**Hospital delivery robot: product brief**

**Who and why**
- Porters and nurses lose hours walking sterile packs, specimens and medicines between departments.
- We want a self-driving delivery robot with a closed, lockable cabinet and a control console.

**Load**
- 100 kg: 40 kg on the lowest of three levels, 30 kg on each of the others.
- Each level takes a box of 400 x 300 x 160 mm.

**Getting about**
- At most 650 mm wide, 950 mm long and 1,350 mm high, so that staff can see over it.
- At most 130 kg empty.
- Turns round in a passage 1.2 m wide.
- 1.4 m/s on the level. Laden, it starts and holds on 5 degree ramps and crosses 10 mm thresholds.
- 8 hours on a charge at a mean draw of 120 W.
- No louder than 55 dB(A) at 1 m.

**Must fit**
- Our charging dock: two contacts, centred 82 and 104 mm above the floor, 29.2 V and 20 A at most.

**People and safety**
- ISO 3691-4: detects people all round, has emergency stops, and brakes if power fails.
- One person can push a dead robot away.
- The cabinet stays locked without power, and its door withstands a 300 N pull at the handle.

**Hygiene**
- Wiped daily with disinfectant.
- Holds a 5 litre spill in the cabinet while standing level. The cargo floor can be washed at 60 °C.

**Business**
- 200 robots a year.
- Works cost of at most 15,000 dollars.
- The maker is a sheet-metal and machine shop that also makes plastic covers. No single tool may cost more than 15,000 dollars, and two fitters with hand tools build each robot.

The designer's answer:

**1. What a laden ramp asks of the wheels**
I budget 100 kg for the empty robot, but the parts add up to some 117 kg, so I calculate with 217 kg laden. On 5 degrees gravity pulls with 217 x 9.81 x 0.087 = 185 N. Starting at 0.3 m/s² adds 65 N and rolling drag about 45 N. That is some 300 N, or 12 N m at each of two 165 mm wheels. Standing there takes about 7.5 N m a wheel.

**2. Turning in a 1.2 m passage**
The two drive wheels stand at mid-length, 400 mm apart, with a caster near each corner. The body then sweeps a circle of 973 mm. Drives in place of the rear casters would save two wheels, but the front corners would sweep 1.6 m.

**3. Six wheels on an uneven floor**
On a rigid frame the drive wheels would hang free at the foot of a ramp. Springs give the same grip empty or laden: set for the 800 N that I want laden, they would take most of the empty robot's 1,150 N off the casters.

So each side has a rocker that carries a drive wheel and the rear caster.
- The pivot lies 160 mm behind the axle. Driving forwards, the rear caster touches the floor 195 mm behind the pivot, so the wheel takes 195/355 = 55 % of the shaft's load.
- With their own weight the drive wheels bear about 40 % of the robot, some 800 N laden. The ramp's 300 N needs a friction of 0.37.
- The foot of the ramp takes 3.4 degrees of swing; stops allow 4.2.
- Both rockers turn on one 19.05 mm stainless shaft in bronze bushes. Blocks and plates are 6061 aluminium.

The price is stability backwards. By estimate the front casters lift at a 160 N push on the console when empty, or at 0.21 g with all the load in the rear half. A stop in reverse comes close to that: the brakes' 2 x 16/0.0825 = 388 N and the drag slow 217 kg at 0.2 g, so it must be tested with uneven loads, and the driver's quick stop, which acts beside the brakes for the first 0.1 s, must be set so that it doesn't add to them. Lifting isn't yet falling: at 4.2 degrees the rockers' stops catch the body, which can then only go over the rear casters. In reverse these touch the floor 295 mm behind mid-length. By estimate that is 0.28 m behind the leaning empty robot's centre of mass, and 0.2 m behind the laden one's, which lies 0.5 m up. Going over thus takes 1,150 x 0.28/1.1 = 290 N on the console, or 0.2/0.5 = 0.4 g.

**4. A quiet drive that holds without power**
A geared motor is smaller and cheaper, but gear noise counts against 55 dB(A). I use gearless hub motors of 15 N m rated and 30 N m peak.
- The rating asks 15/(2π x 0.0575² x 0.045) = 16 kPa in the air gap. A heat run must confirm that a sealed hub bears this for long.
- A spring-applied 16 N m brake sits in each hub.
- The drum turns on a 6004 and a 6005 bearing. With 410 N on the tread and a sideways skid, the 42CrMo4 axle sees 61 N m at its clamp. Over 1,070 mm³ that is 57 MPa.
- The axle is clamped by flats from below, so a hub drops out for a new tread.

**5. Three levels behind one lock**
Drawers would need three locks, or a bar that holds all three, and three pairs of slides. A door in the end would open at most 496 mm between the posts, and the ends are taken by the console and the dock. A side door gives 546 mm.
- Load levels lie 380, 600 and 810 mm above the floor. On its way in a box has at least 174 mm of clear height.
- Liner and shelves are 304 stainless for the disinfectant. A hat section stiffens each 0.91 mm shelf.
- The cargo floor is a loose HDPE tub: 448 x 516 x 35.7 mm holds 8 litres. It has 4.5 mm of play a side for hot washing.
- On the tub's floor a watertight box would take up 4 x 3 x 0.357 dm = 4.3 litres and leave less than 4. So the lowest box stands on a loose stand of folded stainless sheet, 27 mm high, and the tub's rim keeps it over the tub. Below the box there is room for 4.45 x 5.13 x 0.27 dm = 6.2 litres, of which the stand's sheet takes 0.2.
- From a plain shelf a spill would run past the tub's rim. So each shelf has a glued rubber rim, 8 mm high, and four slots along each side, above the tub. If a box covers one side's slots, the other side's have 0.55 m of edge. At a depth of 7 mm they pass 1.7 x 0.55 x 0.007^1.5 = 0.00055 m³/s, or 5 litres in 9 s.
- The motor-driven bolt stays locked without power and has a key override. A solid stile bears it, so a pull doesn't load the lock case alone.

**6. Large covers without large tools**
Injection tools for covers this size would break the tool limit. Hood, band, end panels and base covers are pressure-formed ABS with 3 degrees of draft. Front and rear panels share one tool, nose and tail another. The side skins are folded 1.9 mm 5052 aluminium and need no tool. Only the small scanner pods and corner pieces are injection moulded.

**7. A low steel base under a light cabinet**
The chassis is welded S235, 3.42 mm in the pan and 2.66 mm in the walls: cheap, and stiff where casters and shaft pull. It clears the floor by 31 mm. Deck, skins and door are aluminium, to stay under 130 kg. The deck's eight M6 screws pass cross slots, which take up welding scatter.

The 12 kg battery stands low before the axle and lifts out through a hatch. It stores 25.6 x 50 = 1,280 Wh; a shift takes 960 Wh.

**8. Seeing people all round**
One front scanner would leave the rear blind. Two 270 degree safety scanners stand at opposite corners and look out through a slot of at least 14 mm under the band. From 1.4 m/s on the level the robot needs 0.28 m to react and 0.65 m to brake at 1.5 m/s², so with a margin the field reaches 1.05 m. Four drop sensors watch for stairs. They see the floor only some 0.78 m ahead of the casters, so near stairs the robot must keep to 1.2 m/s. Two stop buttons and both scanners act on a safety relay, which also cuts the drives' supply.

To push a dead robot, a key and a held button lift the brakes from a small standby battery.

**9. Leads that cross moving joints**
- Each hub's leads leave through the hollow axle and make a free half loop, which takes the rocker's swing.
- The lock's leads pass through the hollow upper door pivot.
- One plug-in trunk joins base and console.
- The motors' supply runs in 10 mm² cable to the servo driver, and only its precharge crosses a board.

**Making, at 200 a year**
- Laser-cut, and folded where needed: chassis, deck, liner, shelves, tub stand, skins, door sheets, trays and brackets. Edges that hands meet are hemmed or brushed.
- Turned: axle, drum, hub cover, stator carrier, rocker shaft and door pivots. In drum and hub cover, the bearing seat and the fits that must run true with it are cut in one chucking.
- Milled from flat bar: rocker blocks.
- Sawn and drilled in jigs: posts, rails, stiles and charging bars.
- Formed: ABS covers, HDPE tub, polycarbonate diffusers.
- Routed from sheet: ribs, hood rails and fascia.
- Moulded: ABS pods and corner pieces; NBR treads.
- Printed in PA12: charge holder and roof cap, too few for a tool.
- Die-cut: foam gaskets and the shelves' rubber rims.
- Bought: motors, brakes, bearings, casters, scanners, cameras, battery, servo driver, computer, screen, lock and slotted profile. One control board design serves base and console.

**Assembly and service**
1. Weld the chassis, ream the shaft's seats in line, and coat it.
2. Lower in the rockers, push the shaft through, and clamp the hubs from below.
3. Fit sensors, base covers and casters.
4. Fit battery and wired tray; test the drives with a test box on the trunk's plug.
5. Build posts and liner on the deck, hang the band, and bolt it all to the chassis.
6. Fit hatch lid, tub, stand, shelves, door, skins, end panels and roof.
7. Plug in the console and screw it on from inside the cabinet; test the stop circuit.

For service, the lower shelf, the stand and the tub lift out, and the hatch opens on battery, fuses and plugs.

**Check against the brief**
- Size: met; 582 x 850 x 1,219 mm over band, rear stop button and roof cap, of 650 x 950 x 1,350 mm allowed.
- Turning: met, 973 mm.
- Empty mass: met by the sum of parts, some 117 kg; the first robot is to be weighed.
- Payload: to be tested on shelves, stand and tub.
- Boxes: met, 174 mm over the rim at the tightest level for a box of 160 mm.
- Speed: met; 162 rpm gives 1.4 m/s.
- Ramp: met on torque, 12 of 15 N m, and on the brake, 7.5 of 16 N m. Heating and grip on wet floors are to be tested.
- Threshold: met only in part. By estimate the robot must roll on to it at 0.2 to 0.6 m/s: it can't be relied on to start against it, and faster impacts may overload the front casters' shelf. So the drive program, which isn't in the model yet, must slow to 0.4 m/s for each mapped threshold, and back off for a run-up after a stop against one; both are to be tried laden on a 10 mm sill. As a map can miss a sill, the front casters' shelf must be worked out for 1.4 m/s, and stiffened if it fails.
- 8 hours: met on stored energy, 960 of 1,280 Wh, until the battery has aged to 75 % of its capacity.
- Noise: to be tested.
- Dock: met, bars at 82 and 104 mm, with 20 A charging.
- ISO 3691-4, pushing by one person and the 300 N door pull: to be tested. Laden and down a 5 degree ramp, the brakes alone slow the robot by only some 1.1 m/s², so the drive program must keep to 0.9 m/s there: the robot then stops in 0.9 x 0.2 + 0.9²/(2 x 1.1) = 0.55 m, and the field at that speed reaches 0.65 m. The safety relay selects the field without knowing the slope, so a safe way to enforce this limit has to be worked out.
- Locked without power: met, the thrown bolt stays out.
- Spill: met by sum, up to half a litre a second on a shelf. Level, the tub takes 5 litres below the lowest box, and the shelves drain into it. A faster spill can still run over a shelf's rim, which round a watertight box holds back only (4.72 x 5.12 - 4 x 3) x 0.08 = 1 litre. So larger slots or a higher rim must be worked out, and pouring 5 litres on each shelf is to be tested.
- Wiping and hot wash: to be tested.
- Tool limit: not costed; formed covers and shared tools serve it.
- Works cost: not costed. Shared tools, the steel chassis, the single lock and the common control board serve it.
- Two fitters with hand tools: not shown. Bearings, bushes and pins are pressed in, so a trial build must settle which groups the shop supplies ready pressed.

design.py (build123d, millimetres) builds the pieces and their assembly, and ends with product, the parts list, where each made piece names the folder of its shop programs. Its other words: bodies: what moves as one, the first standing still; joins: how the copies of a body hold; joints: a tree, each at 0 in the pose drawn; stops: copies that meet at the end of a range; loops: pins that close a linkage; rolls: how it runs on the floor; cables: drawn only; order: each copy with the way it comes from, and how far; show: about six seconds of the product at work; along: threaded on before the wire is fixed; carries: the load of its use; yearly: how many are made in a year; spec: the ratings, loads, sizes and flows of such a product; drives: what moves each axis; tools: tool points with their payload. Part 1 of 5:

FILE: design.py
"""Hospital delivery robot: a locked cabinet with a sloped console on a differential-drive base."""
import math

from build123d import *


# ---- Cabinet skin
BODY_W, BODY_R = 560, 55
BODY_L = 820
SHELL = 3  # wall of the large formed covers
DRAFT = math.tan(math.radians(3))
BAND_Z, BAND_H, BAND_SHOULDER = 210, 130, 34
BAND_FLARE, BAND_KNEE, BAND_TUCK = 11, 6, 1  # foot and knee stand out from the body, the top edge tucks under it
BAND_OPENING = (500, 760, 30)
SKIN_Z, SKIN_H = 341.5, 717.5
PANEL_DEPTH = 60
PANEL_Y = BODY_L / 2 - PANEL_DEPTH
HOOD_Z, HOOD_H, HOOD_LAP = 1060, 143, 2
HOOD_LIP_R, HOOD_EDGE_R = 20, 16
HOOD_SIDE_CURVE = 0.001  # the sides fall in by this much times the square of the height
HOOD_REAR_CURVE = 0.0014
SLOPE_Y, SLOPE_Z = -411, 12  # foot of the console's 45 degree face, from the hood's rim
CAP_SIZE, CAP_Y, CAP_SCREW_X = (168, 80, 16), -200, 68
CAP_LEAD_D, CAP_SCREW_D, CAP_LEAD_X, ANTENNA_X = 10, 4.5, 2, 38
FOAM_T, FOAM_SQUEEZED = 3, 2  # the gaskets of hatch, screen and roof cap
CAP_GASKET = ((163, 75, 11.5), (151, 63, 5.5))  # outside and inside

# ---- Console: x across, y up the slope
FASCIA_SIZE, FASCIA_T, FASCIA_Y = (390, 158), 2, 94
SCREEN_SIZE, SCREEN_Y = (216, 125), 91
SCREEN_CASE = (232, 137)
SCREEN_GASKET = ((*SCREEN_CASE, 4), (SCREEN_SIZE[0] + 1, SCREEN_SIZE[1] + 1, 2))  # outside and inside
STOP_AT, STOP_D = (-159, 126), 22
POWER_AT, BUTTON_D = (-159, 74), 19
READER_AT, READER_SIZE = (159, 112), (60, 76)
READER_CASE = (50, 66)
STOP_HOLE, BUTTON_HOLE = STOP_D + 0.5, BUTTON_D + 0.5  # IEC 60947-5-1 panel holes
VESA, SCREEN_DEPTH = 75, 27.5  # VESA 75, M4
SCREEN_POSTS = [(x, SCREEN_Y + y) for x in (-125, 125) for y in (-42, 42)]
EYE_WINDOW_AT, EYE_WINDOW = (163, 41), (46, 42)  # the front camera looks through the fascia, whose black grade passes infrared
EYE_SIZE, EYE_Y, EYE_PITCH, EYE_SPACER_H = (44, 16, 16), -353, 34, 40

# ---- Base covers
COVER_T, COVER_TOP, COVER_EDGE_R = 2.5, 165, 5
ARCH_Z, ARCH_R = 136, 63
NOSE = dict(half=197, foot=99, low=55, depth=42.7)
SKIRT = dict(half=314, foot=232, low=45, depth=16.7)
COVER_GAP = 0.3
NOSE_POSTS = [(-150, 150), (-60, 140), (60, 140), (150, 150)]
SKIRT_POSTS = [(x, z) for x in (-205, 205) for z in (60, 152)]
DIFFUSER_FOOT, DIFFUSER_CREST, DIFFUSER_H, DIFFUSER_T = (386, 36), (318, 16), 31, 1.5
LIDAR_AT = (238, -360)
LIDAR_Z, LIDAR_W, LIDAR_H, LIDAR_HOLES, LIDAR_LEAD_ANGLE = 141, 60, 86, 40, 115  # it scans through the slot under the band
POD_R, POD_TOP = 39, 192
CORNER_AT, CORNER_R, CORNER_LOW, CORNER_TOP = (-231, -360), 32, 141, 195
POD_SCREW_R, CORNER_SCREW_R, CORNER_FOOT_R = 27, 13, 22
MOULD_WALL, MOULD_DRAFT, BOSS_D, BOSS_GRIP = 2.5, 1, 7, 11
MOULD_CORNER_R, BOSS_ROOT_R, SHUT_OFF = MOULD_WALL / 2, 0.6, 3
POD_SEAT_R, POD_FLOOR_RIM = 31, 1.9  # round the seat the floor is thinner: the lidar's corners clear its radius, and the wall sinks less
POD_NOTCH, POD_NOTCH_SILL = (16, 19), 8

# ---- Chassis, all of it
PAN_T, PAN_R, WALL_T, WALL_R = 3.42, 4, 2.66, 3
FLOOR_TOP, SHELF_Z, DECK_Z = 40, 125, BAND_Z + BAND_H
FLOOR_Z, SHELF_TOP = FLOOR_TOP - PAN_T, SHELF_Z + PAN_T
CHASSIS_X, CHASSIS_Y, WELL_Y = 233, 355, 233
PAN_X = CHASSIS_X - WALL_T
SIDE_WALL_Y, END_WALL_X, WALL_FLANGE, WALL_LOW = 316, 192, 30, 31
TAB_W, SIDE_TAB_Y, END_TAB_X = 20, 150, 120
WHEEL_NOTCH, AXLE_NOTCH, NOTCH_R = (108, 87), (62, 32), 6  # inner end and half width: a hub comes out downward
ARM_SLOT_X, ARM_SLOT_Z = (157, 211), 110  # the rockers' arms swing through the rear shelf
GUARD_X, GUARD_Y, GUARD_SHEET = 112, 88, 1.21
WHEEL_WINDOW, WHEEL_WINDOW_Z = (150, 100, 15), 110  # lightens each side wall, inside the guard and behind the skirt
SIDE_NUTS_X, SIDE_NUTS_Y, WELD_PLAY = 213, (-225, -130, 130, 225), 4
DOWEL_X, DOWEL_Y, DOWEL_D = 20, 335, 8  # the deck's dowels stand in the end walls' flanges, which hold the cabinet sideways
END_FLANGE_X, DRIVER_HOLE = 168, 12  # a straight driver passes the end walls' flanges
BUSH_D, ROOF_BUSH_D = 16, 32  # the leads' plugs pass: M8, USB and JST XH of two poles through the small bushes, JST XH of nine poles through the large
SIDE_RANGERS, TAIL_RANGERS, RANGER_D = [(-120, 145), (120, 145)], [(-105, 142), (105, 142)], 20
SIDE_LIGHT_LEAD, END_LIGHT_LEAD = (250, 175), (140, 168)
FAN_AT, FAN_PITCH, FAN_T, FAN_GUARD_T = (100, 280), 71.5, 25, 1.6  # 80 mm fan frame
CAMERA_Z, CAMERA_SIZE, CAMERA_PITCH = 143, (90, 25, 40), 45
# The drop sensors look ahead from under the band's rim, 17 to 62 degrees down: they see the floor up to 780 mm before the leading casters.
DROP_SIZE, DROP_PITCH, DROP_AT, DROP_TILT, DROP_LENS = (16, 30, 14), 20, (17, 229), 40, -5
DROP_X, DROP_LEAD, SENSOR_LUG, SENSOR_TAB = 165, (177, 251), (32, 32), 16
BAR_SIZE, BAR_Z, BAR_PITCH, LUG_X = (100, 12.7, 15.875), (82, 104), 84, 26
LUG_REACH, LUG_BARREL, LUG_WINDOW = 10, (6.5, 12), 13  # the barrel stands beside the screw's head, toward the bar's middle
HOLDER_FACE, HOLDER_T, HOLDER_SCREWS, CHARGE_LEAD_Y = 381.5, 8, [(-45, 335), (45, 335)], 312

# ---- Casters
CASTER_X, CASTER_D, CASTER_W = 185, 100, 62
CASTER_Y, CASTER_TRAIL = 325, 30
CASTER_HOLE, CASTER_PAD_D, CASTER_PAD_T, CASTER_STEM = 12.5, 40, 6.35, 35
CASTER_PAD_TIP, CASTER_PAD_LAND = 12, 5  # the pad's tongue ends a weld's width before the well's bend

# ---- Suspension, all of it
# On each side a rocker carries the drive wheel and the rear caster, so the drive wheels bear about 40 % of the weight, empty or laden.
# The body stands on the front casters and the rockers' shaft, which lies 180 mm behind its centre of mass. The front casters lift only at
# 4.6 m/s2 or a push of 160 N on the console when empty, and at 0.21 g (12 degrees) with 100 kg in the rear half.
TRACK, WHEEL_D, TREAD_W = 400, 165, 50
AXLE_Z = WHEEL_D / 2
ROCKER_AT, ROCK = (160, 70), 4.2  # y and z of the pivot; the foot of a 5 degree ramp takes 3.4 degrees
SHAFT_D, SHAFT_HOLE, SHAFT_WASHER = 19.05, 19.5, (24, 8.4, 2)
# The shaft's shoulder is screwed tight to the left boss; its plain end slides in the right one, so the walls aren't drawn in.
SHAFT_BOSS_T, SHAFT_BOSS_W, SHAFT_SEAT, SHOULDER_SEAT = 6.35, 38, 19.08, 13
SHAFT_NECK_D, SHAFT_NECK_L, SHAFT_L = SHOULDER_SEAT - 0.03, 5.5, 2 * CHASSIS_X + 8
ROCKER_BUSH_D, ROCKER_BUSH_L, ROCKER_FLANGE_D, ROCKER_FLANGE_T, ROCKER_BOSS_R = 22.225, 19.05, 28.6, 3.2, 17
AXLE_BLOCK_X, AXLE_BLOCK_T, AXLE_BLOCK_Y, AXLE_BLOCK_Z, AXLE_SEAT_Y = 90, 38.1, 30, 73, (120, 195)
PIVOT_BLOCK_X, PIVOT_BLOCK_T, PIVOT_BLOCK_CHIN, PIVOT_SEAT_Y = 217, 19.05, (95, 86), (140, 200)
ROCKER_T, ARM_X, ARM_ROOT_Y, ARM_END_R, BLOCK_CORNER_R = 19.05, (160, 207), 215, 18, 8
CLAMP_SCREWS, AXLE_CAP_T = [(x, y) for x in (-11, 11) for y in (-20, 20)], 9.53
AXLE_BLOCK_SCREWS, PIVOT_BLOCK_SCREWS = [(x, y) for x in (-11, 11) for y in (130, 184)], [(0, 150), (0, 191)]
ROCKER_STOP_AT, ROCKER_STOP_D, ROCKER_STOP_PLAY = (113, 103), 18, 1  # the head of a cap screw M12, in a slot of the pivot block
SPACER_D, SPACER_WALL = 25.4, 3
SPACER_L = 2 * (AXLE_BLOCK_X - AXLE_BLOCK_T / 2 - ROCKER_FLANGE_T) - 0.5

# ---- Hub motor: z runs outward from the middle of the tread
AXLE_END, FLATS_END, AXLE_D, AXLE_FLATS, AXLE_BORE = -132, -90, 24, 20, 13
INNER_BEARING, OUTER_BEARING = (25, 47, 12), (20, 42, 12)  # 6005 and 6004
INNER_SEAT_Z, OUTER_SEAT_Z = -86, 11
COLLAR_Z, COLLAR_D, BRAKE_Z, STATOR_Z, CLIP_Z, STATOR_SEAT_D = -74, 31, -71, -48, -30, 28
CLIP_GROOVE_D, CLIP_W = 26.6, 1.6  # DIN 471, 28 mm
STEP_Z, STEP_D = 7, 25
KEY_Z, KEY_L, KEY_W, KEY_DEPTH = -50, 32, 8, 4  # DIN 6885, 8 x 7
LEAD_SLOT_Z, LEAD_SLOT_L, LEAD_SLOT_W = -11, 30, 12
DRUM_D, DRUM_BORE, DRUM_MOUTH, DRUM_FACE, DRUM_LIP_D = 144, 128, -80, 27, 148
DRUM_STEP_D, RELIEF_D, RELIEF_H = 122, 34, 1.5
SPOKES, SPOKE_W, POCKET_RADII, POCKET_DEPTH, POCKET_R = 6, 8, (28, 62), 10, 5
STACK_Z, STACK_H, STATOR_D, STATOR_BORE, MAGNET_BORE = -42, 45, 115, 84, 116
CARRIER_HUB_D, CARRIER_SHOULDER, CARRIER_BORE, CARRIER_TOP, CARRIER_LEAD_D = 42, (88, 2), 66, -16, 9
HUB_SCREW_R, HUB_SCREWS = 68, 6
# The brake's disc floats on three pins, so the springs press it against the counter-plate and both of its faces brake.
BRAKE_PIN_R, BRAKE_PINS, BRAKE_PIN_D, BRAKE_PIN_L, BRAKE_PIN_SUNK, BRAKE_FLOAT = 56, 3, 5, 16, 7.5, 1
COVER_BOSS_D, COVER_BOSS_Z, COVER_BORE = 60, -88, 38
SEAL_Z, SEAL_W, SEAL_ROOT_D, SEAL_CORD = -78.5, 3, 125, 2
ENCODER_D, ENCODER_BORE, ENCODER_Z, ENCODER_SINK = 67, 48, 7.4, 1  # 0.7 mm over the reader
HALL_Z, HALL_RADII, HALL_SPAN, HALL_SCREW_R, HALL_SCREW_ANGLES = 4, (24, 44), 160, 37, (25, 155)  # the board lies inside the end windings
HALL_PLUG_AT, BRAKE_PLUG_AT, SWITCH_LEAD_AT, BRAKE_LEAD_AT = (3.3, 37), (-14, 31), (17, 28), (-11, 25)
ENCODER_PAIRS, POLE_PAIR = 48, 4  # the reader lies where a pair of poles is 4 mm long
PHASE_LEAD_X, PHASE_LEAD_D, SIGNAL_LEAD_D = -2.8, 6, 4.5
BOARD_T = 1.6

# ---- Battery and electronics, all of it
BATTERY_SIZE, BATTERY_Y, POLE_AT, BATTERY_VOLTS = (290, 130, 235), -161, (120, 45), 25.6  # it lifts out through the hatch
POLE_D, POLE_H, POLE_LEAD_H, BOOT_D, BOOT_H, BOOT_TAIL = 18, 14, 12, 24, 20, 20
CHARGED_VOLTS, RAIL_VOLTS = 29.2, 24
STRAP_W, STRAP_T, STRAP_SCREW_X, PAD_T, PAD_SQUEEZED, BATTERY_PLAY, BATTERY_LIP_L = 40, 1.9, 163, 6, 4, 0.75, 120
PILLAR_AT, PILLAR_H, TRAY_SPACER_AT, TRAY_SPACER_H = (142, 296), 80, (158, -72), 25
TRAY_SIZE, TRAY_Y, TRAY_T, TRAY_LIP = (340, 390), 110, 1.9, 20
TRAY_Z = SHELF_TOP + PILLAR_H
TRAY_TOP, GUARD_TOP = TRAY_Z + TRAY_T, TRAY_Z - TRAY_SPACER_H
TRAY_SLOT, TRAY_SLOT_Y = (110, 30), -62
STANDOFF_H = 10
POWER_BOARD_SIZE, POWER_BOARD_AT = (110, 80), (-108, 113)
CONTROL_BOARD_SIZE, CONTROL_BOARD_AT, CONSOLE_BOARD_AT = (110, 130), (-108, 223), (-60, -110)
BOARD_MARGIN = 5
UNITS = {  # size, screw pattern and places on the tray
    "Servo driver": ((150, 97, 31), (136, 60), [(25, 36)]),
    "Computer": ((180, 120, 55), (160, 100), [(42, 243)]),
    "Contactor": ((34, 60, 44), (0, 48), [(-148, 35), (-110, 35), (-72, 35)]),
    "Safety relay": ((67.5, 100, 50), (0, 80), [(136, 55)]),
    "Inertial unit": ((40, 40, 16), (28, 0), [(146, 140)]),
    "Main fuse": ((26, 76, 26), (0, 60), [(-135, -42)]),
    "Key fuse": ((16, 44, 24), (0, 32), [(-108, -58)]),
    "Branch fuse": ((16, 44, 24), (0, 32), [(-88, -58), (-68, -58)]),
    "Minus bar": ((26, 76, 26), (0, 60), [(135, -42)]),
    "Charge diode": ((30, 50, 22), (0, 38), [(100, -54)]),
}
FLOOR_UNITS = {  # the same, on the floor of the rear well
    "Release pack": ((100, 50, 30), (86, 0), [(0, 110)]),
    "Brake resistor": ((90, 46, 26), (70, 0), [(0, 200)]),
}
CONVERTER_SIZE, CONVERTER_PATTERN, CONVERTER_AT = (75, 60, 30), (62, 0), (0, 240)  # one inside each side wall, which cools it
# The computer's plugs and the driver's supply plugs stand in an aisle 98 mm wide, under the hatch.
PORT_H, PORTS = 14, {  # x on the unit, its front (-1) or rear (1) face, and the plug's width and length
    "Computer": {name: (68 - 22 * k, -1, 16, 35) for k, name in enumerate(("12 V", "lidar 1", "lidar 2", "trunk", "camera", "can"))},
    "Servo driver": {
        "plus": (-63, 1, 16, 35), "minus": (-43, 1, 16, 35), "safe": (-14, 1, 10, 20), "speed 1": (30, 1, 14, 20), "speed 2": (52, 1, 14, 20),
        "phases 2": (-61, -1, 12, 25), "signals 2": (-41, -1, 14, 25), "brakes": (-25, -1, 10, 20), "signals 1": (-9, -1, 14, 25), "phases 1": (11, -1, 12, 25),
        "resistor": (25, -1, 10, 25), "can": (38, -1, 10, 20), "stop": (51, -1, 10, 20),
    },
}
RADIO_SIZE, RADIO_PATTERN, RADIO_AT = (110, 75, 26), (90, 0), (100, -110)

# ---- Deck, frame and liner, all of it
DECK_T, ROOF_T = 6.35, 3.04
DECK_TOP = DECK_Z + DECK_T
PLATE_SIZE = (BODY_W - 7, BODY_L - 8, BODY_R - 1)
HATCH, LID_SIZE, LID_T = (346, 480, 30), (400, 524, 12), 2.28  # over the battery, fuses and plugs
LID_SINK_D = 6.72  # ISO 10642, M3
LID_SCREWS = [(x, y) for x in (-187, 187) for y in (-160, 0, 160)] + [(x, y) for x in (-150, 0, 150) for y in (-249, 249)]
LID_Z = DECK_TOP + FOAM_SQUEEZED
LID_TOP = LID_Z + LID_T
PROFILE, SLOT_W, SLOT_LIP, SLOT_ROOM, PROFILE_CORE, PROFILE_BORE = 30, 8.2, 2.2, 16.5, 12, 6.8  # 30 x 30, slot 8
POST_X, POST_Y, POST_L, RAIL_HEIGHTS = 263, 332, 710, (85, 635)
RAIL_L = 2 * POST_X - PROFILE
ROOF_Z = DECK_TOP + POST_L
ROOF_TOP = ROOF_Z + ROOF_T
BAND_SCREWS = [(x, y) for x in (-263, 263) for y in (-220, -75, 75, 220)] + [(x, y) for x in (-90, 90) for y in (-393, 393)]
TRUNK_AT, TRUNK_D, REAR_LEAD_AT = (-183, -296), 20, (0, 350)
SKIN_T, SKIN_R, SKIN_RETURN, SKIN_SCREW_Z = 1.9, 2, 30, (390, 700, 1015)
RIB_T, RIB_SCREW_X, RIB_SCREW_Y, BOND = 10, 150, 394, 0.15
PEG_X, PEG_D, PEG_L, PEG_HOLE = 120, 5, 12, 5.3  # the end panels stand on pegs in the deck
HOOD_SCREW_X, HOOD_SCREW_Y, HOOD_RAIL_W, HOOD_LUG_W = 195, (-220, 0, 220), 25, 30
REAR_CONTROLS_Z, REAR_CONTROLS_X = 1005, 70  # close under the top rib, which takes a blow on the stop button
LINER_T, LINER_R, LINER_Y, LINER_BACK, LINER_FLANGE = 0.76, 1, 273, -269, 15
TRAY_SHEET, SILL_TOP, SILL_W, HEM_LEG, SHEET_CORNER_R = 0.91, 389, 20, 6.5, 4
FLOOR_PLAY = 4.5  # a side: forming takes 1.4 of it, and a wash at 60 C takes 2
TUB_H, TUB_T, TUB_R, TUB_EDGE_R, TUB_ROOT_R = 38.3, 2.6, 14, 7, 6
TUB_BRIM, TUB_FRONT_BRIM, TUB_BRIM_R, TUB_NOTCH, TUB_NOTCH_Y = 8, 34, 8, (17, 80), 130  # the fingers go through two notches and under the front brim
ANGLE_T, ANGLE_R, ANGLE_LEG, ANGLE_L, ANGLE_PITCH, ANGLE_HOLE, FOOT_X = 1.52, 1.6, 25, 400, 300, 16, 40
FOOT_Y = LINER_Y + LINER_T + ANGLE_HOLE
SHELF_SIZE, SHELF_X, SHELF_RAIL_Z, SHELF_HOOK = (500, 540, 20), -12, (580, 790), 8  # the front and back edges hook over the rails' ends
SHELF_RAIL_L, SHELF_RAIL_LEG = SHELF_SIZE[0] - 10, 20
SHELF_HEM_SHORT = 35  # the hems on the rails end short of the corners, so that the brake's punch passes them
STIFFENER_L, STIFFENER_W, STIFFENER_H, STIFFENER_BRIM = 520, 40, 17, 14
RIM_W, RIM_H, RIM_INSET = 10, 8, 4  # round the top of each shelf
DRAIN, DRAIN_X, DRAIN_Y = (60, 16), (70, 150), 232  # slots over the tub's hollow, clear of the stiffener and the rails
STAND_L, STAND_H, STAND_FOLDS = 420, 27, (50, 90, 190, 230)  # 5 litres in the tub stay 4 mm below the box
HEADER_Z, HEADER_W, HEADER_T, HEADER_LIP, HEADER_SCREW_Y = 1018, 36, 2.66, 22, (-150, 80, 150)

# ---- Door, all of it
DOOR_T, DOOR_FREE, DOOR_HEEL, DOOR_GAP, DOOR_SWING = 1.52, -300, 313, 3, 110
PIVOT_X, PIVOT_Y, PIVOT_D, PIVOT_COLLAR, PIVOT_HEX, PIVOT_JOURNAL, PIVOT_THREAD, PIVOT_BORE = 270, 301, 8, 19.5, 12.7, 16, 8, 4
PIVOT_HOLE, DOOR_BUSH_D, DOOR_BUSH_L, DOOR_BUSH_FLANGE = 8.4, 10, 15, 1
DOOR_Z = DECK_TOP + PIVOT_COLLAR + DOOR_BUSH_FLANGE
DOOR_TOP = ROOF_Z - PIVOT_COLLAR - DOOR_BUSH_FLANGE - 0.5
DOOR_RAIL, DOOR_RAIL_GAP = (15.875, 31.75), 3.5
DOOR_CORE = BODY_W / 2 - DOOR_T - DOOR_RAIL[0]
DOOR_IN = DOOR_CORE - DOOR_T
DOOR_SCREWS_Y = (-255, -85, 85, 255)
STILE_Y, STILE_SCREWS_Z, STILE_HOLE = 272, (-250, -125, 0, 125, 250), 9  # the hole bears the bolt, or passes the lock's leads
DOUBLER_T, DOUBLER_SIZE, DOUBLER_AT = 4.76, (29, 66), (263, 313)
DOOR_RAIL_Z = (DOOR_Z + DOOR_RAIL[1] / 2, DOOR_TOP - DOOR_RAIL[1] / 2)
GASKET_T, GASKET_W, GASKET_Y, GASKET_INSET, GASKET_SQUEEZE = 8, 9, 286, 2, 2.6  # soft skinned foam, 5 kPa: 55 N at the lock
LINER_FACE = DOOR_IN - GASKET_T + GASKET_SQUEEZE
LOCK_AT, LOCK_SIZE, LOCK_SCREWS, LOCK_KEY_D = (-224, 760), (70, 90), [(y, z) for y in (-26, 26) for z in (-35, 35)], 19
BOLT_D, BOLT_THROW, BOLT_LEAD_L, BOLT_LEAD_ANGLE, STRIKE_H = 8, 12, 8, 20, 60
MAGNET_SIZE, MAGNET_Y = (8, 40, 8), -293  # 75 N: it holds the door against the gasket while the bolt runs
PULL_AT, PULL_SIZE, PULL_POCKET, PULL_LIP, PULL_PITCH = (-228, 645), (50, 120), (46, 90), 18, 106
PULL_PLAY = 0.6  # in the door's opening, before the powder coat; the pull's flange covers it
STAY_AT, STAY_L, STAY_TRACK_X, STAY_T, STAY_PIN_D, STAY_SHOULDER = (243, 105), 350, 229, 4.76, 6, 4
FRICTION_WASHER, WAVE_WASHER_T, SLIDER_SHOULDER = (12, 6.4, 1.6), 0.5, 6.5  # the slider grips the header, so the door stays where it is left
STAY_Z = HEADER_Z - FRICTION_WASHER[2] - STAY_T
STAY_BRACKET_T, STAY_BRACKET_Z, STAY_BRACKET_PITCH, STAY_BLOCK_L = 3.04, 987, 36, 60

EDGE_BREAK = 0.3  # on the cut edges that a hand meets
CLEAR = {3: 3.4, 4: 4.5, 5: 5.5, 6: 6.6, 8: 9, 12: 12.5}
PITCH = {3: 0.5, 4: 0.7, 5: 0.8, 6: 1, 8: 1.25}
CLINCH = {4: (5.4, 7.9, 2), 5: (6.4, 8.7, 2), 6: (8.7, 11, 4)}  # shank, body, height
STANDOFF_D, INSERT_D, CAPTIVE_D, TAPPING_PILOT, BLIND_THREAD = 4.2, 5, 7.9, 2.8, 9
# The hood's screws float in their retainers: that takes up the scatter of its inserts, and its growth against the roof plate in the warm.
CAPTIVE_FLOAT, CAPTIVE_HEAD, CAPTIVE_SEAT, CAPTIVE_CUP = 0.75, (8.5, 2.5), 1.5, (13, 11)

UP, DOWN, RIGHT, LEFT, BACK, FRONT = (0, 0, 1), (0, 0, -1), (1, 0, 0), (-1, 0, 0), (0, 1, 0), (0, -1, 0)
ON, UNDER = (Align.CENTER, Align.CENTER, Align.MIN), (Align.CENTER, Align.CENTER, Align.MAX)
SLOPE = Plane((0, SLOPE_Y, SLOPE_Z), x_dir=RIGHT, z_dir=(0, -1, 1))


# ---------------------------------------------------------------- Shared features
def at(x, y, z, way=UP):
    return Location(Plane((x, y, z), z_dir=way))


def grid(dx, dy, centre=(0, 0)):
    """The corners of a rectangle; two points if one side is 0."""
    return sorted({(centre[0] + i * dx / 2, centre[1] + j * dy / 2) for i in (-1, 1) for j in (-1, 1)})


def polar(r, angle):
    return r * math.cos(math.radians(angle)), r * math.sin(math.radians(angle))


def circle_of(r, count):
    return [polar(r, 360 * k / count) for k in range(count)]


def board_holes(size, centre=(0, 0)):
    return grid(size[0] - 2 * BOARD_MARGIN, size[1] - 2 * BOARD_MARGIN, centre)


def drill(d, depth, places):
    """Holes that go in from each place, against its z."""
    with Locations(*places):
        Cylinder(d / 2, depth, align=UNDER, mode=Mode.SUBTRACT)


def tap(d, depth, places):
    """Blind threads, with the tap drill three pitches deeper."""
    drill(d, depth, places)
    drill(d - PITCH[d], depth + 3 * PITCH[d], places)


def ring(outer, bore, z0, z1):
    """The face and the height of a plain ring about z, for extrude."""
    with BuildSketch(Plane.XY.offset(z0)) as face:
        Circle(outer / 2)
        if bore:
            Circle(bore / 2, mode=Mode.SUBTRACT)
    return face.sketch, z1 - z0


def folded(path, t, r):
    """Section of a sheet with square bends of inner radius r; the metal lies left of the path."""
    points = [Vector(*p) for p in path]
    lefts = [Vector(0, 0, 1).cross((b - a).normalized()) for a, b in zip(points, points[1:])]
    shifts = [lefts[0], *(a + b for a, b in zip(lefts, lefts[1:])), lefts[-1]]
    others = [p + s * t for p, s in zip(points, shifts)]
    with BuildSketch() as section:
        Polygon(*points, *others[::-1], align=None)
        for k in range(1, len(points) - 1):
            outer, inner = (points[k], others[k]) if lefts[k - 1].cross(lefts[k]).Z > 0 else (others[k], points[k])
            fillet(section.vertices().sort_by_distance(outer)[0], r + t)
            fillet(section.vertices().sort_by_distance(inner)[0], r)
    return section.sketch


def hem(end, angle, t, r):
    """Section of an open hem, which carries on a folded path from its end, at this heading, and turns back to the left."""
    with BuildSketch() as section:
        with Locations((0, r + t)):
            Circle(r + t)
            Circle(r, mode=Mode.SUBTRACT)
            Rectangle(2 * (r + t), 2 * (r + t), align=(Align.MAX, Align.CENTER), mode=Mode.SUBTRACT)
        with Locations((0, 2 * r + t)):
            Rectangle(HEM_LEG, t, align=(Align.MAX, Align.MIN))
    return Pos(*end) * Rot(0, 0, angle) * section.sketch


def break_edges(piece, t, size):
    """Chamfers a sheet piece's cut edges on both faces; round holes keep theirs for the screws and bushes. With size 0 it stays as cut."""
    across = lambda edge: abs(edge.length - t) < 0.001
    cuts = [face for face in piece.faces() if any(across(edge) for edge in face.edges())]
    if size:
        chamfer([edge for face in cuts for edge in face.edges() if not across(edge) and not edge.is_closed], size)


def foam_frame(outside, inside, t):
    """outside and inside: width, height and corner radius."""
    with BuildPart() as gasket:
        with BuildSketch():
            RectangleRounded(*outside)
            RectangleRounded(*inside, mode=Mode.SUBTRACT)
        extrude(amount=t)
    return gasket.part


def plan_loft(rows, ruled=False):
    """A body through rounded rectangles: height, half width, front, back, corner radius."""
    with BuildPart() as body:
        for z, half, front, back, r in rows:
            with BuildSketch(Plane.XY.offset(z)):
                with Locations((0, (front + back) / 2)):
                    RectangleRounded(2 * half, back - front, r)
        loft(ruled=ruled)
    return body.part


def top_edges(part):
    return part.faces().sort_by(Axis.Z)[-1].edges()


# ---------------------------------------------------------------- Formed covers
# Each body is the outside; with a wall it is the room inside, and past carries it on beyond the rim.
def hood_row(z, front, wall):
    bow = max(z - HOOD_LIP_R, 0)
    side = DRAFT * z + HOOD_SIDE_CURVE * bow**2 + wall * math.hypot(1, DRAFT + 2 * HOOD_SIDE_CURVE * bow)
    rear = DRAFT * z + HOOD_REAR_CURVE * bow**2 + wall * math.hypot(1, DRAFT + 2 * HOOD_REAR_CURVE * bow)
    return z, BODY_W / 2 + HOOD_LAP - side, front, BODY_L / 2 + HOOD_LAP - rear, BODY_R + HOOD_LAP - DRAFT * z - wall


def hood_body(wall=0, past=0):
    centre_y = -BODY_L / 2 - HOOD_LAP + HOOD_LIP_R
    centre_z = SLOPE_Z + centre_y - SLOPE_Y - HOOD_LIP_R * math.sqrt(2)
    lip = [hood_row(centre_z + dz, centre_y - dy, wall) for dy, dz in (polar(HOOD_LIP_R - wall, a) for a in (3, 17, 31, 45))]
    (low, _, low_front, *_), (knee, _, knee_front, *_) = lip[0], lip[-1]
    crown = HOOD_H - wall
    with BuildPart() as body:
        add(plan_loft([hood_row(z, knee_front + z - knee, wall) for z in (knee, (knee + crown) / 2, crown)]))
        fillet(top_edges(body), HOOD_EDGE_R - wall)
        add(plan_loft(lip))
        add(plan_loft([hood_row(-past, low_front - DRAFT * (low + past), wall), lip[0]]))
    return body.part


# The windows behind the fascia are routed from above: centre, width and length in plan
HOOD_WINDOWS = [((x, SLOPE_Y + (y + SHELL / 2) / math.sqrt(2)), width + 2, (height + 2 + SHELL) / math.sqrt(2))
                for (x, y), (width, height) in (((0, SCREEN_Y), SCREEN_CASE), (READER_AT, READER_CASE), (EYE_WINDOW_AT, EYE_WINDOW))]
HOOD_WINDOW_R = 4


def make_hood():
    with BuildPart() as hood:
        add(hood_body())
        add(hood_body(SHELL, 1), mode=Mode.SUBTRACT)
        with BuildSketch(Plane.XY.offset(HOOD_LIP_R)):
            for centre, width, length in HOOD_WINDOWS:
                with Locations(centre):
                    RectangleRounded(width, length, HOOD_WINDOW_R)
        extrude(amount=HOOD_H, mode=Mode.SUBTRACT)
        with BuildSketch(SLOPE.offset(1)):
            with Locations(STOP_AT):
                Circle(STOP_HOLE / 2)
            with Locations(POWER_AT):
                Circle(BUTTON_HOLE / 2)
        extrude(amount=-SHELL - 2, mode=Mode.SUBTRACT)
        drill(CAP_SCREW_D, SHELL + 2, [Pos(x, CAP_Y, HOOD_H + 1) for x in (-CAP_SCREW_X, CAP_SCREW_X)])
        drill(CAP_LEAD_D, SHELL + 2, [Pos(0, CAP_Y, HOOD_H + 1)])
    return hood.part


def band_body(wall=0, past=0):
    knee = BAND_H - BAND_SHOULDER
    lean, slope = (BAND_FLARE - BAND_KNEE) / knee, (BAND_KNEE + BAND_TUCK) / BAND_SHOULDER
    steps = [(-past, BAND_FLARE + lean * past - wall), (knee, BAND_KNEE - wall * math.hypot(1, slope)),
             (BAND_H - wall, -BAND_TUCK + wall * (slope - math.hypot(1, slope)))]
    with BuildPart() as body:
        add(plan_loft([(z, BODY_W / 2 + out, -BODY_L / 2 - out, BODY_L / 2 + out, BODY_R + out) for z, out in steps], ruled=True))
        fillet(top_edges(body), 6.5 - wall)
        fillet(body.edges().filter_by_position(Axis.Z, knee - 1, knee + 1), 40 - wall)
    return body.part


BAND_HOLES = [(CLEAR[4], BAND_SCREWS), (16, grid(2 * POST_X, 2 * POST_Y)), (14, [(PIVOT_X, PIVOT_Y)])]


def make_band():
    with BuildPart() as band:
        add(band_body())
        add(band_body(SHELL, 1), mode=Mode.SUBTRACT)
        with BuildSketch(Plane.XY.offset(BAND_H + 1)):
            RectangleRounded(*BAND_OPENING)
            for d, spots in BAND_HOLES:
                with Locations(*spots):
                    Circle(d / 2)
        extrude(amount=-SHELL - 2, mode=Mode.SUBTRACT)
    return band.part


def panel_section(wall=0, past=0):
    """The end panel in plan: x across, y out from its rim."""
    half, depth = BODY_W / 2 - wall, PANEL_DEPTH - wall
    with BuildSketch() as section:
        Polygon((-half - DRAFT * past, -past), (half + DRAFT * past, -past), (half - DRAFT * depth, depth), (DRAFT * depth - half, depth), align=None)
        fillet(section.vertices().group_by(Axis.Y)[-1], BODY_R - wall)
    return section.sketch


def make_front_panel():
    with BuildPart() as panel:
        extrude(Plane.XZ * panel_section(), amount=SKIN_H / 2, both=True)
        extrude(Plane.XZ * panel_section(SHELL, 1), amount=SKIN_H, both=True, mode=Mode.SUBTRACT)
    return panel.part


REAR_CONTROLS = [(x, REAR_CONTROLS_Z - SKIN_Z - SKIN_H / 2) for x in (0, -REAR_CONTROLS_X, REAR_CONTROLS_X)]
REAR_HOLES = list(zip(REAR_CONTROLS, (STOP_HOLE, BUTTON_HOLE, BUTTON_HOLE)))


def make_rear_panel():
    with BuildPart() as panel:
        add(make_front_panel())
        for spot, d in REAR_HOLES:
            drill(d, SHELL + 2, [Pos(*spot, PANEL_DEPTH + 1)])
    return panel.part


def cover_body(half, foot, low, depth, wall=0, past=0):
    """A T-shaped tray whose arches clear the swing of the casters."""
    with BuildPart() as body:
        for z in (-past, depth - wall):
            inset = wall + DRAFT * z
            with BuildSketch(Plane.XY.offset(z)) as outline:
                with Locations((0, (COVER_TOP + low) / 2)):
                    Rectangle(2 * (half - inset), COVER_TOP - low - 2 * inset)
                with Locations((foot + 125, ARCH_Z - 100), (-foot - 125, ARCH_Z - 100)):
                    RectangleRounded(250 + 2 * inset, 200 + 2 * inset, ARCH_R + inset, mode=Mode.SUBTRACT)
                fillet([v for v in outline.vertices() if v.Y < low + inset + 1 or abs(v.X) > half - inset - 1], 9 - inset)
        loft(ruled=True)
        fillet(top_edges(body), COVER_EDGE_R - wall)
    return body.part


def cover_shell(sizes):
    with BuildPart() as shell:
        add(cover_body(**sizes))
        add(cover_body(**sizes, wall=COVER_T, past=1), mode=Mode.SUBTRACT)
    return shell.part


def make_nose():
    return cover_shell(NOSE)


def tail_windows():
    with BuildSketch() as windows:
        with Locations((0, CAMERA_Z)):
            RectangleRounded(CAMERA_SIZE[0] - 6, CAMERA_SIZE[1] - 5, 6)
        with Locations(*[(0, z) for z in BAR_Z]):
            RectangleRounded(BAR_SIZE[0] + 6, BAR_SIZE[1] + 3, 3.5)
        with Locations(*TAIL_RANGERS):
            Circle(RANGER_D / 2)
    return windows.sketch


def make_tail():
    with BuildPart() as tail:
        add(cover_shell(NOSE))
        extrude(Pos(0, 0, NOSE["depth"] + 1) * tail_windows(), amount=-COVER_T - 2, mode=Mode.SUBTRACT)
    return tail.part


def make_skirt():
    with BuildPart() as skirt:
        add(cover_shell(SKIRT))
        drill(RANGER_D, COVER_T + 2, [Pos(*spot, SKIRT["depth"] + 1) for spot in SIDE_RANGERS])
    return skirt.part


def diffuser_body(wall=0, past=0):
    (foot_l, foot_w), (crest_l, crest_w) = DIFFUSER_FOOT, DIFFUSER_CREST
    end, back = (foot_l - crest_l) / 2 / DIFFUSER_H, 0.1
    face = (foot_w - crest_w) / DIFFUSER_H - back
    inward = lambda slope, z: slope * z + wall * math.hypot(1, slope)
    with BuildPart() as body:
        add(plan_loft([(z, foot_l / 2 - inward(end, z), inward(face, z) - foot_w / 2, foot_w / 2 - inward(back, z), 7 - wall) for z in (-past, DIFFUSER_H - wall)], ruled=True))
        fillet(top_edges(body), 4.5 - wall)
    return body.part


# The hole opens into the rim, so the diffuser is set down over the strip's lead and no plug has to pass it
DIFFUSER_LEAD, DIFFUSER_LEAD_D = at(END_LIGHT_LEAD[0], DIFFUSER_FOOT[1] / 2 + 1, 2.5, BACK), 7


def make_diffuser():
    with BuildPart() as diffuser:
        add(diffuser_body())
        add(diffuser_body(DIFFUSER_T, 1), mode=Mode.SUBTRACT)
        drill(DIFFUSER_LEAD_D, 6, [DIFFUSER_LEAD])
    return diffuser.part


def make_fascia():
    with BuildPart() as fascia:
        with BuildSketch():
            with Locations((0, FASCIA_Y)):
                RectangleRounded(*FASCIA_SIZE, 5)
            with Locations((0, SCREEN_Y)):
                RectangleRounded(SCREEN_SIZE[0] + 0.6, SCREEN_SIZE[1] + 0.6, 2, mode=Mode.SUBTRACT)
            with Locations(READER_AT):
                RectangleRounded(READER_CASE[0] + 1, READER_CASE[1] + 1, 4, mode=Mode.SUBTRACT)
            with Locations(STOP_AT):
                Circle(STOP_HOLE / 2, mode=Mode.SUBTRACT)
            with Locations(POWER_AT):
                Circle(BUTTON_HOLE / 2, mode=Mode.SUBTRACT)
        extrude(amount=FASCIA_T)
    return fascia.part


def make_screen_gasket():
    return foam_frame(*SCREEN_GASKET, FOAM_T)


def make_cap_gasket():
    return foam_frame(*CAP_GASKET, FOAM_T)


def make_panel_rib():
    with BuildPart() as rib:
        with BuildSketch() as outline:
            add(panel_section(SHELL + BOND))
            with Locations((0, 0)):
                Rectangle(BODY_W, 24, mode=Mode.SUBTRACT)
                RectangleRounded(BODY_W - 90, 64, 15, mode=Mode.SUBTRACT)
            for d, x in ((INSERT_D, RIB_SCREW_X), (PEG_HOLE, PEG_X)):
                with Locations(*grid(2 * x, 0, (0, RIB_SCREW_Y - PANEL_Y))):
                    Circle(d / 2, mode=Mode.SUBTRACT)
        extrude(amount=RIB_T)
    return rib.part


HOOD_RAIL_X = BODY_W / 2 + HOOD_LAP - SHELL - DRAFT * RIB_T - 0.05


def make_hood_rail():
    with BuildPart() as rail:
        with BuildSketch() as outline:
            with Locations((HOOD_RAIL_X - HOOD_RAIL_W / 2, 0)):
                Rectangle(HOOD_RAIL_W, 2 * HOOD_SCREW_Y[-1] + 2 * HOOD_LUG_W)
            for y in HOOD_SCREW_Y:
                with Locations((HOOD_SCREW_X - HOOD_LUG_W / 2, y)):
                    Rectangle(HOOD_RAIL_X - HOOD_SCREW_X, HOOD_LUG_W, align=(Align.MIN, Align.CENTER))
            fillet(outline.vertices(), 6)
            with Locations(*[(HOOD_SCREW_X, y) for y in HOOD_SCREW_Y]):
                Circle(INSERT_D / 2, mode=Mode.SUBTRACT)
        extrude(amount=RIB_T)
    return rail.part


# ---------------------------------------------------------------- Moulded and printed pieces
def make_roof_cap():
    length, width, height = CAP_SIZE
    screws = [(-CAP_SCREW_X, 0), (CAP_SCREW_X, 0)]
    with BuildPart() as cap:
        with BuildSketch():
            RectangleRounded(length, width, 14)
        extrude(amount=height, taper=8)
        fillet(top_edges(cap), 5)
        with BuildSketch():
            RectangleRounded(*CAP_GASKET[1])
        extrude(amount=height - 3, taper=10, mode=Mode.SUBTRACT)
        with BuildSketch():  # the gasket's rebate
            RectangleRounded(*CAP_GASKET[0])
            offset(amount=0.5)
        extrude(amount=FOAM_SQUEEZED, mode=Mode.SUBTRACT)
        with Locations(*screws):
            Cylinder(4.5, height - 2, align=ON)
        drill(TAPPING_PILOT, 12, [at(x, y, 0, DOWN) for x, y in screws])
    return cap.part


POD_SCREWS, CORNER_BOSSES = [polar(POD_SCREW_R, a) for a in (15, 135, 255)], [polar(CORNER_SCREW_R, a) for a in (45, 165, 285)]
CORNER_SCREWS = [(s * (cx + x), s * (cy + y)) for s in (1, -1) for (cx, cy), spots in ((LIDAR_AT, POD_SCREWS), (CORNER_AT, CORNER_BOSSES)) for x, y in spots]
LIDAR_SCREWS = [polar(LIDAR_HOLES / 2, a) for a in (45, 225)]
POD_FLOOR, POD_SEAT, POD_H, CORNER_H = 3, LIDAR_Z - SHELF_TOP, POD_TOP - SHELF_TOP, CORNER_TOP - SHELF_TOP


def pod_body():
    with BuildPart() as body:
        with BuildSketch(Plane.XY.offset(POD_H)):
            Circle(POD_R)
        extrude(amount=-POD_H, taper=MOULD_DRAFT)
    return body.part


def pod_room():
    """The lidar's cup, and the notch for its cables. The notch's steel runs on past the wall, and leans on all sides where it shuts on the cavity."""
    floor = POD_SEAT - POD_FLOOR + POD_FLOOR_RIM
    with BuildPart() as room:
        with BuildSketch(Plane.XY.offset(POD_H)):
            Circle(POD_R - MOULD_WALL)
        extrude(amount=floor - POD_H, taper=MOULD_DRAFT)
        fillet(room.faces().sort_by(Axis.Z)[0].edges(), MOULD_CORNER_R)
        with Locations((0, 0, floor)):
            Cone(POD_SEAT_R + 2, POD_SEAT_R, POD_SEAT - floor, align=ON, mode=Mode.SUBTRACT)
        with BuildSketch(Plane.XY.offset(POD_H)):
            with Locations(polar(POD_R, LIDAR_LEAD_ANGLE)):
                Rectangle(*POD_NOTCH, rotation=LIDAR_LEAD_ANGLE)
        extrude(amount=POD_SEAT + POD_NOTCH_SILL - POD_H, taper=SHUT_OFF)
        add(boss_cores(POD_SCREWS, POD_SEAT))
    return room.part


def bosses(spots, height):
    """Screw bosses that stand on z = 0 and widen upward."""
    with BuildPart() as part:
        with BuildSketch():
            with Locations(*spots):
                Circle(BOSS_D / 2)
        extrude(amount=height, taper=-0.6)
    return part.part


def boss_cores(spots, top):
    """What hollows the bosses from above, down to the screws' grip."""
    with BuildPart() as cores:
        with BuildSketch(Plane.XY.offset(BOSS_GRIP)):
            with Locations(*spots):
                Circle(1.9)
        extrude(amount=top - BOSS_GRIP, taper=-MOULD_DRAFT)
    return cores.part


def pilots(spots):
    with Locations(*spots):
        Cone(TAPPING_PILOT / 2 + 0.06, TAPPING_PILOT / 2 - 0.06, BOSS_GRIP, align=ON, mode=Mode.SUBTRACT)


def make_lidar_pod():
    under = POD_SEAT - POD_FLOOR
    with BuildPart() as pod:
        add(pod_body())
        fillet(pod.faces().sort_by(Axis.Z)[0].edges(), 1.2)
        with BuildSketch():
            Circle(POD_R - MOULD_WALL - 0.8)
        extrude(amount=under, taper=0.6, mode=Mode.SUBTRACT)
        fillet(pod.edges().filter_by_position(Axis.Z, under - 0.1, under + 0.1), MOULD_CORNER_R)
        add(bosses(POD_SCREWS, under))
        fillet([e for e in pod.edges().filter_by_position(Axis.Z, under - 0.1, under + 0.1) if e.radius < BOSS_D], BOSS_ROOT_R)
        add(pod_room(), mode=Mode.SUBTRACT)
        drill(CLEAR[3], POD_FLOOR, [Pos(x, y, POD_SEAT) for x, y in LIDAR_SCREWS])
        pilots(POD_SCREWS)
    return pod.part


def corner_body(wall=0):
    with BuildPart() as body:
        with BuildSketch(Plane.XY.offset(CORNER_H)):
            Circle(CORNER_R - wall)
        extrude(amount=CORNER_LOW + wall - CORNER_TOP, taper=MOULD_DRAFT)
        fillet(body.faces().sort_by(Axis.Z)[0].edges(), 16 - wall)
    return body.part


def corner_room():
    with BuildPart() as room:
        add(corner_body(MOULD_WALL))
        add(boss_cores(CORNER_BOSSES, CORNER_H / 2))
    return room.part


def make_corner_piece():
    foot = CORNER_LOW - SHELF_TOP + 4
    with BuildPart() as corner:
        with BuildSketch():
            Circle(CORNER_FOOT_R)
            Circle(CORNER_FOOT_R - 1.6, mode=Mode.SUBTRACT)
        extrude(amount=foot, taper=-0.6)  # the foot
        add(bosses(CORNER_BOSSES, foot))
        add(corner_body())
        add(corner_room(), mode=Mode.SUBTRACT)
        pilots(CORNER_BOSSES)
    return corner.part


def make_charge_holder():
    """Hangs under the rear shelf: the origin lies in the face that carries the bars, at the shelf's underside."""
    width, reach, drop = BAR_SIZE[0] + 16, HOLDER_FACE - HOLDER_SCREWS[0][1] + 10, SHELF_Z - BAR_Z[0] + 12
    with BuildPart() as holder:
        with BuildSketch(Plane.YZ):
            Polygon((2, 0), (-reach, 0), (-reach, -10), (-HOLDER_T, -drop), (2, -drop), align=None)
        extrude(amount=width / 2, both=True)
        with Locations((0, -HOLDER_T, -10)):
            Box(width - 8, reach, drop, align=(Align.CENTER, Align.MAX, Align.MAX), mode=Mode.SUBTRACT)
        with Locations(*[(0, 0, z - SHELF_Z) for z in BAR_Z]):
            Box(BAR_SIZE[0] + 0.8, 4, BAR_SIZE[1] + 0.6, align=(Align.CENTER, Align.MIN, Align.CENTER), mode=Mode.SUBTRACT)
        drill(CLEAR[4], HOLDER_T, [at(x, 0, z - SHELF_Z, BACK) for x, _ in grid(BAR_PITCH, 0) for z in BAR_Z])
        with BuildSketch(Plane.XZ):  # the lugs lie on the bare bars, each in a window that takes its barrel too
            with Locations(*[(s * (LUG_X - LUG_REACH / 2), z - SHELF_Z) for s, z in zip((-1, 1), BAR_Z)]):
                SlotCenterToCenter(LUG_REACH, LUG_WINDOW)
        extrude(amount=HOLDER_T, mode=Mode.SUBTRACT)
        drill(INSERT_D, 10, [Pos(x, y - HOLDER_FACE, 0) for x, y in HOLDER_SCREWS])
    return holder.part


def make_charge_bar():
    with BuildPart() as bar:
        Box(*BAR_SIZE, align=UNDER)
        tap(4, BLIND_THREAD, [Pos(x, y, 0) for x, y in grid(BAR_PITCH, 0)])
        tap(5, BLIND_THREAD, [Pos(LUG_X, 0, 0)])
    return bar.part


# ---------------------------------------------------------------- Chassis
FRONT_CASTERS, REAR_CASTERS = grid(2 * CASTER_X, 0, (0, -CASTER_Y)), grid(2 * CASTER_X, 0, (0, CASTER_Y))
STRAP_SCREWS, PILLARS = grid(2 * STRAP_SCREW_X, 0, (0, BATTERY_Y)), grid(2 * PILLAR_AT[0], 0, (0, PILLAR_AT[1]))
TRAY_SPACERS = grid(2 * TRAY_SPACER_AT[0], 0, (0, TRAY_SPACER_AT[1]))
UNIT_SCREWS, FLOOR_UNIT_SCREWS = ([spot for _, pattern, places in units.values() for place in places for spot in grid(*pattern, place)] for units in (UNITS, FLOOR_UNITS))

CHARGE_LEADS, DROP_LEADS = grid(2 * (LUG_X - LUG_REACH), 0, (0, CHARGE_LEAD_Y)), grid(2 * DROP_LEAD[0], 0, (0, DROP_LEAD[1]))


def make_chassis_pan(edge=EDGE_BREAK):
    half = [(WELL_Y, FLOOR_Z), (WELL_Y, SHELF_Z), (CHASSIS_Y, SHELF_Z)]
    with BuildPart() as pan:
        extrude(Plane.YZ * folded([(-y, z) for y, z in half[::-1]] + half, PAN_T, PAN_R), amount=PAN_X, both=True)
        with Locations(*[(0, y, FLOOR_Z) for y in (-SIDE_TAB_Y, SIDE_TAB_Y)]):
            Box(2 * CHASSIS_X, TAB_W, PAN_T, align=ON)
        with BuildSketch(Plane.XY.offset(SHELF_Z)):  # ears under the lidar pods and the corner pieces
            for s in (1, -1):
                with Locations((s * LIDAR_AT[0], s * LIDAR_AT[1])):
                    Circle(POD_R)
                with Locations((s * (CORNER_AT[0] + 15), s * (CORNER_AT[1] + 15))):
                    SlotCenterToCenter(30 * math.sqrt(2), 2 * CORNER_FOOT_R + 4, rotation=45)
        extrude(amount=PAN_T)
        with BuildSketch():
            for x, y in (WHEEL_NOTCH, AXLE_NOTCH):
                with Locations(*grid(2 * x + 200, 0)):
                    RectangleRounded(200, 2 * y, NOTCH_R)
            with Locations(*grid(2 * END_TAB_X, 2 * CHASSIS_Y)):
                Rectangle(TAB_W + 0.2, 2 * WALL_T + 0.2)
            for d, spots in (
                (CLINCH[5][0], STRAP_SCREWS),
                (CASTER_HOLE, FRONT_CASTERS),
                (CLEAR[5], PILLARS),
                (4, CORNER_SCREWS),
                (CLEAR[4], HOLDER_SCREWS + FLOOR_UNIT_SCREWS),
                (BUSH_D, CHARGE_LEADS),
            ):
                with Locations(*spots):
                    Circle(d / 2)
        extrude(amount=SHELF_TOP + 1, mode=Mode.SUBTRACT)
        with BuildSketch(Plane.XZ.offset(-WELL_Y + 2 * PAN_T)):
            with Locations(*grid(sum(ARM_SLOT_X), 0, (0, ARM_SLOT_Z + 25))):
                RectangleRounded(ARM_SLOT_X[1] - ARM_SLOT_X[0], 50, 4)
        extrude(amount=-CHASSIS_Y, mode=Mode.SUBTRACT)
        break_edges(pan, PAN_T, edge)
    return pan.part


def make_wheel_guard():
    """Shuts the tread off from the electrics."""
    y = GUARD_Y + GUARD_SHEET
    with BuildPart() as guard:
        extrude(Plane.YZ.offset(GUARD_X) * folded([(y, FLOOR_TOP), (y, GUARD_TOP), (-y, GUARD_TOP), (-y, FLOOR_TOP)], GUARD_SHEET, 1.5), amount=PAN_X - GUARD_X, dir=RIGHT)
        drill(CLEAR[5], GUARD_SHEET, [Pos(TRAY_SPACER_AT[0], s * TRAY_SPACER_AT[1], GUARD_TOP) for s in (1, -1)])
    return guard.part


DROP_POSE = Pos(*DROP_AT) * Rot(0, 0, -DROP_TILT)


def make_sensor_lug():
    """Stands out from the end wall along x; its tab is welded from inside."""
    with BuildPart() as lug:
        with BuildSketch() as outline:
            with Locations((0, DROP_AT[1])):
                Rectangle(*SENSOR_LUG, align=(Align.MIN, Align.CENTER))
                Rectangle(WALL_T, SENSOR_TAB, align=(Align.MAX, Align.CENTER))
            fillet(outline.vertices().group_by(Axis.X)[-1], 6)
            with Locations(*[DROP_POSE * Pos(*spot) for spot in grid(0, DROP_PITCH)]):
                Circle(CLEAR[3] / 2, mode=Mode.SUBTRACT)
        extrude(amount=WALL_T / 2, both=True)
    return lug.part


def make_caster_pad():
    """Its tongue carries the caster's tilting moment back to the well's wall."""
    head, tip = CASTER_PAD_D / 2, CASTER_PAD_TIP / 2
    reach = CASTER_Y - WELL_Y - PAN_R - CASTER_PAD_LAND - tip
    taper = math.asin((head - tip) / reach)
    flank = [(r * math.cos(taper), y + r * math.sin(taper)) for r, y in ((head, 0), (tip, reach))]
    with BuildPart() as pad:
        with BuildSketch():
            Polygon(*flank, *[(-x, y) for x, y in flank[::-1]], align=None)
            Circle(head)
            with Locations((0, reach)):
                Circle(tip)
            Circle(CASTER_HOLE / 2, mode=Mode.SUBTRACT)
        extrude(amount=CASTER_PAD_T)
    return pad.part


def boss_plate(seat):
    """Welded on outside a side wall, it bears the rockers' shaft and their stop; its x and y are the robot's y and z."""
    lever = Vector(ROCKER_STOP_AT) - Vector(ROCKER_AT)
    with BuildPart() as boss:
        with BuildSketch():
            with Locations(Vector(ROCKER_AT) + lever / 2):
                SlotCenterToCenter(lever.length, SHAFT_BOSS_W, rotation=math.degrees(math.atan2(lever.Y, lever.X)))
            for d, spot in ((seat, ROCKER_AT), (CLEAR[12], ROCKER_STOP_AT)):
                with Locations(spot):
                    Circle(d / 2, mode=Mode.SUBTRACT)
        extrude(amount=SHAFT_BOSS_T)
    return boss.part


def make_shaft_boss():
    return boss_plate(SHAFT_SEAT)


def make_shoulder_boss():
    return boss_plate(SHOULDER_SEAT)


def make_side_wall(edge=EDGE_BREAK):
    """The outer face lies at x = 0. Both walls are alike, so each has the rocker's holes at both ends."""
    with BuildPart() as wall:
        extrude(Plane.XZ * folded([(0, WALL_LOW), (0, DECK_Z), (-WALL_FLANGE, DECK_Z)], WALL_T, WALL_R), amount=SIDE_WALL_Y, both=True)
        with BuildSketch(Plane.YZ.offset(1)):
            with Locations(*grid(2 * (WELL_Y + 5) + 200, 0, (0, SHELF_Z - 55))):
                RectangleRounded(200, 100, 8)
            with Locations((0, DECK_Z)):
                RectangleRounded(WHEEL_D + 25, 40, 6)
            with Locations(*grid(390, 0, (0, 268))):
                RectangleRounded(170, 76, 15)
            with Locations((0, WHEEL_WINDOW_Z)):
                RectangleRounded(*WHEEL_WINDOW)
            with Locations(*grid(2 * SIDE_TAB_Y, 0, (0, FLOOR_Z + PAN_T / 2))):
                Rectangle(TAB_W + 0.2, PAN_T + 0.2)
            with Locations(*SKIRT_POSTS, *grid(*CONVERTER_PATTERN, CONVERTER_AT)):
                Circle(CLEAR[4] / 2)
            for d, (y, z) in ((SHAFT_HOLE, ROCKER_AT), (CLEAR[12], ROCKER_STOP_AT)):
                with Locations((-y, z), (y, z)):
                    Circle(d / 2)
            with Locations(*SIDE_RANGERS, SIDE_LIGHT_LEAD):
                Circle(BUSH_D / 2)
        extrude(amount=-WALL_FLANGE - 2, mode=Mode.SUBTRACT)
        drill(CLINCH[6][0], WALL_T, [Pos(SIDE_NUTS_X - CHASSIS_X, y, DECK_Z) for y in SIDE_NUTS_Y])
        break_edges(wall, WALL_T, edge)
    return wall.part


def make_end_wall():
    """The outer face lies at y = 0."""
    with BuildPart() as wall:
        extrude(Plane.YZ * folded([(WALL_FLANGE, DECK_Z), (0, DECK_Z), (0, SHELF_TOP)], WALL_T, WALL_R), amount=END_WALL_X, both=True)
        with Locations(*[(x, WALL_T / 2, SHELF_Z) for x in (-END_TAB_X, END_TAB_X)]):
            Box(TAB_W, WALL_T, PAN_T, align=ON)
        with BuildSketch(Plane.XZ):
            with Locations(FAN_AT):
                with GridLocations(0, 11, 1, 5):
                    SlotOverall(60, 7)
            with Locations((-FAN_AT[0] / 2, 268)):
                RectangleRounded(170, 76, 15)
            with Locations(*NOSE_POSTS, *grid(FAN_PITCH, FAN_PITCH, FAN_AT)):
                Circle(CLEAR[4] / 2)
            with Locations(*grid(CAMERA_PITCH, 0, (0, CAMERA_Z))):
                Circle(CLEAR[3] / 2)
            with Locations(*TAIL_RANGERS, *DROP_LEADS, END_LIGHT_LEAD, (0, CAMERA_Z)):
                Circle(BUSH_D / 2)
            with Locations(*grid(2 * DROP_X, 0, (0, DROP_AT[1]))):
                Rectangle(WALL_T + 0.2, SENSOR_TAB + 0.2)
            with Locations(*grid(2 * END_FLANGE_X + 60, 0, (0, DECK_Z))):
                RectangleRounded(60, 40, 4)
        extrude(amount=-WALL_FLANGE, mode=Mode.SUBTRACT)
        drill(DRIVER_HOLE, WALL_T, [Pos(x, CHASSIS_Y - y, DECK_Z) for x, y in HOLDER_SCREWS])
        with BuildSketch(Plane.XY.offset(DECK_Z)):  # the front wall takes its dowel in the hole, the rear wall in the slot
            with Locations((DOWEL_X, CHASSIS_Y - DOWEL_Y)):
                Circle((DOWEL_D + 0.3) / 2)
            with Locations((-DOWEL_X, CHASSIS_Y - DOWEL_Y)):
                SlotCenterToCenter(WELD_PLAY, DOWEL_D + 0.3, rotation=90)
        extrude(amount=-WALL_T, mode=Mode.SUBTRACT)
    return wall.part


def make_battery_strap():
    half = [(STRAP_SCREW_X + 12, 0), (BATTERY_SIZE[0] / 2 + BATTERY_PLAY, 0), (BATTERY_SIZE[0] / 2 + BATTERY_PLAY, BATTERY_SIZE[2] + PAD_SQUEEZED)]
    with BuildPart() as strap:
        extrude(Plane.XZ * folded([(-x, z) for x, z in half] + half[::-1], STRAP_T, 2), amount=STRAP_W / 2, both=True)
        drill(CLEAR[5], STRAP_T, [Pos(x, y, STRAP_T) for x, y in grid(2 * STRAP_SCREW_X, 0)])
    return strap.part


def make_battery_tray():
    half = BATTERY_SIZE[1] / 2 + BATTERY_PLAY + STRAP_T
    with BuildPart() as tray:
        extrude(Plane.YZ * folded([(-half, 20), (-half, 0), (half, 0), (half, 20)], STRAP_T, 2), amount=BATTERY_LIP_L / 2, both=True)
        with BuildSketch():
            RectangleRounded(2 * STRAP_SCREW_X + 24, STRAP_W, 4)
        extrude(amount=STRAP_T)
        drill(CLEAR[5], STRAP_T, [Pos(x, y, STRAP_T) for x, y in grid(2 * STRAP_SCREW_X, 0)])
    return tray.part


TRAY_STANDOFFS = board_holes(POWER_BOARD_SIZE, POWER_BOARD_AT) + board_holes(CONTROL_BOARD_SIZE, CONTROL_BOARD_AT)
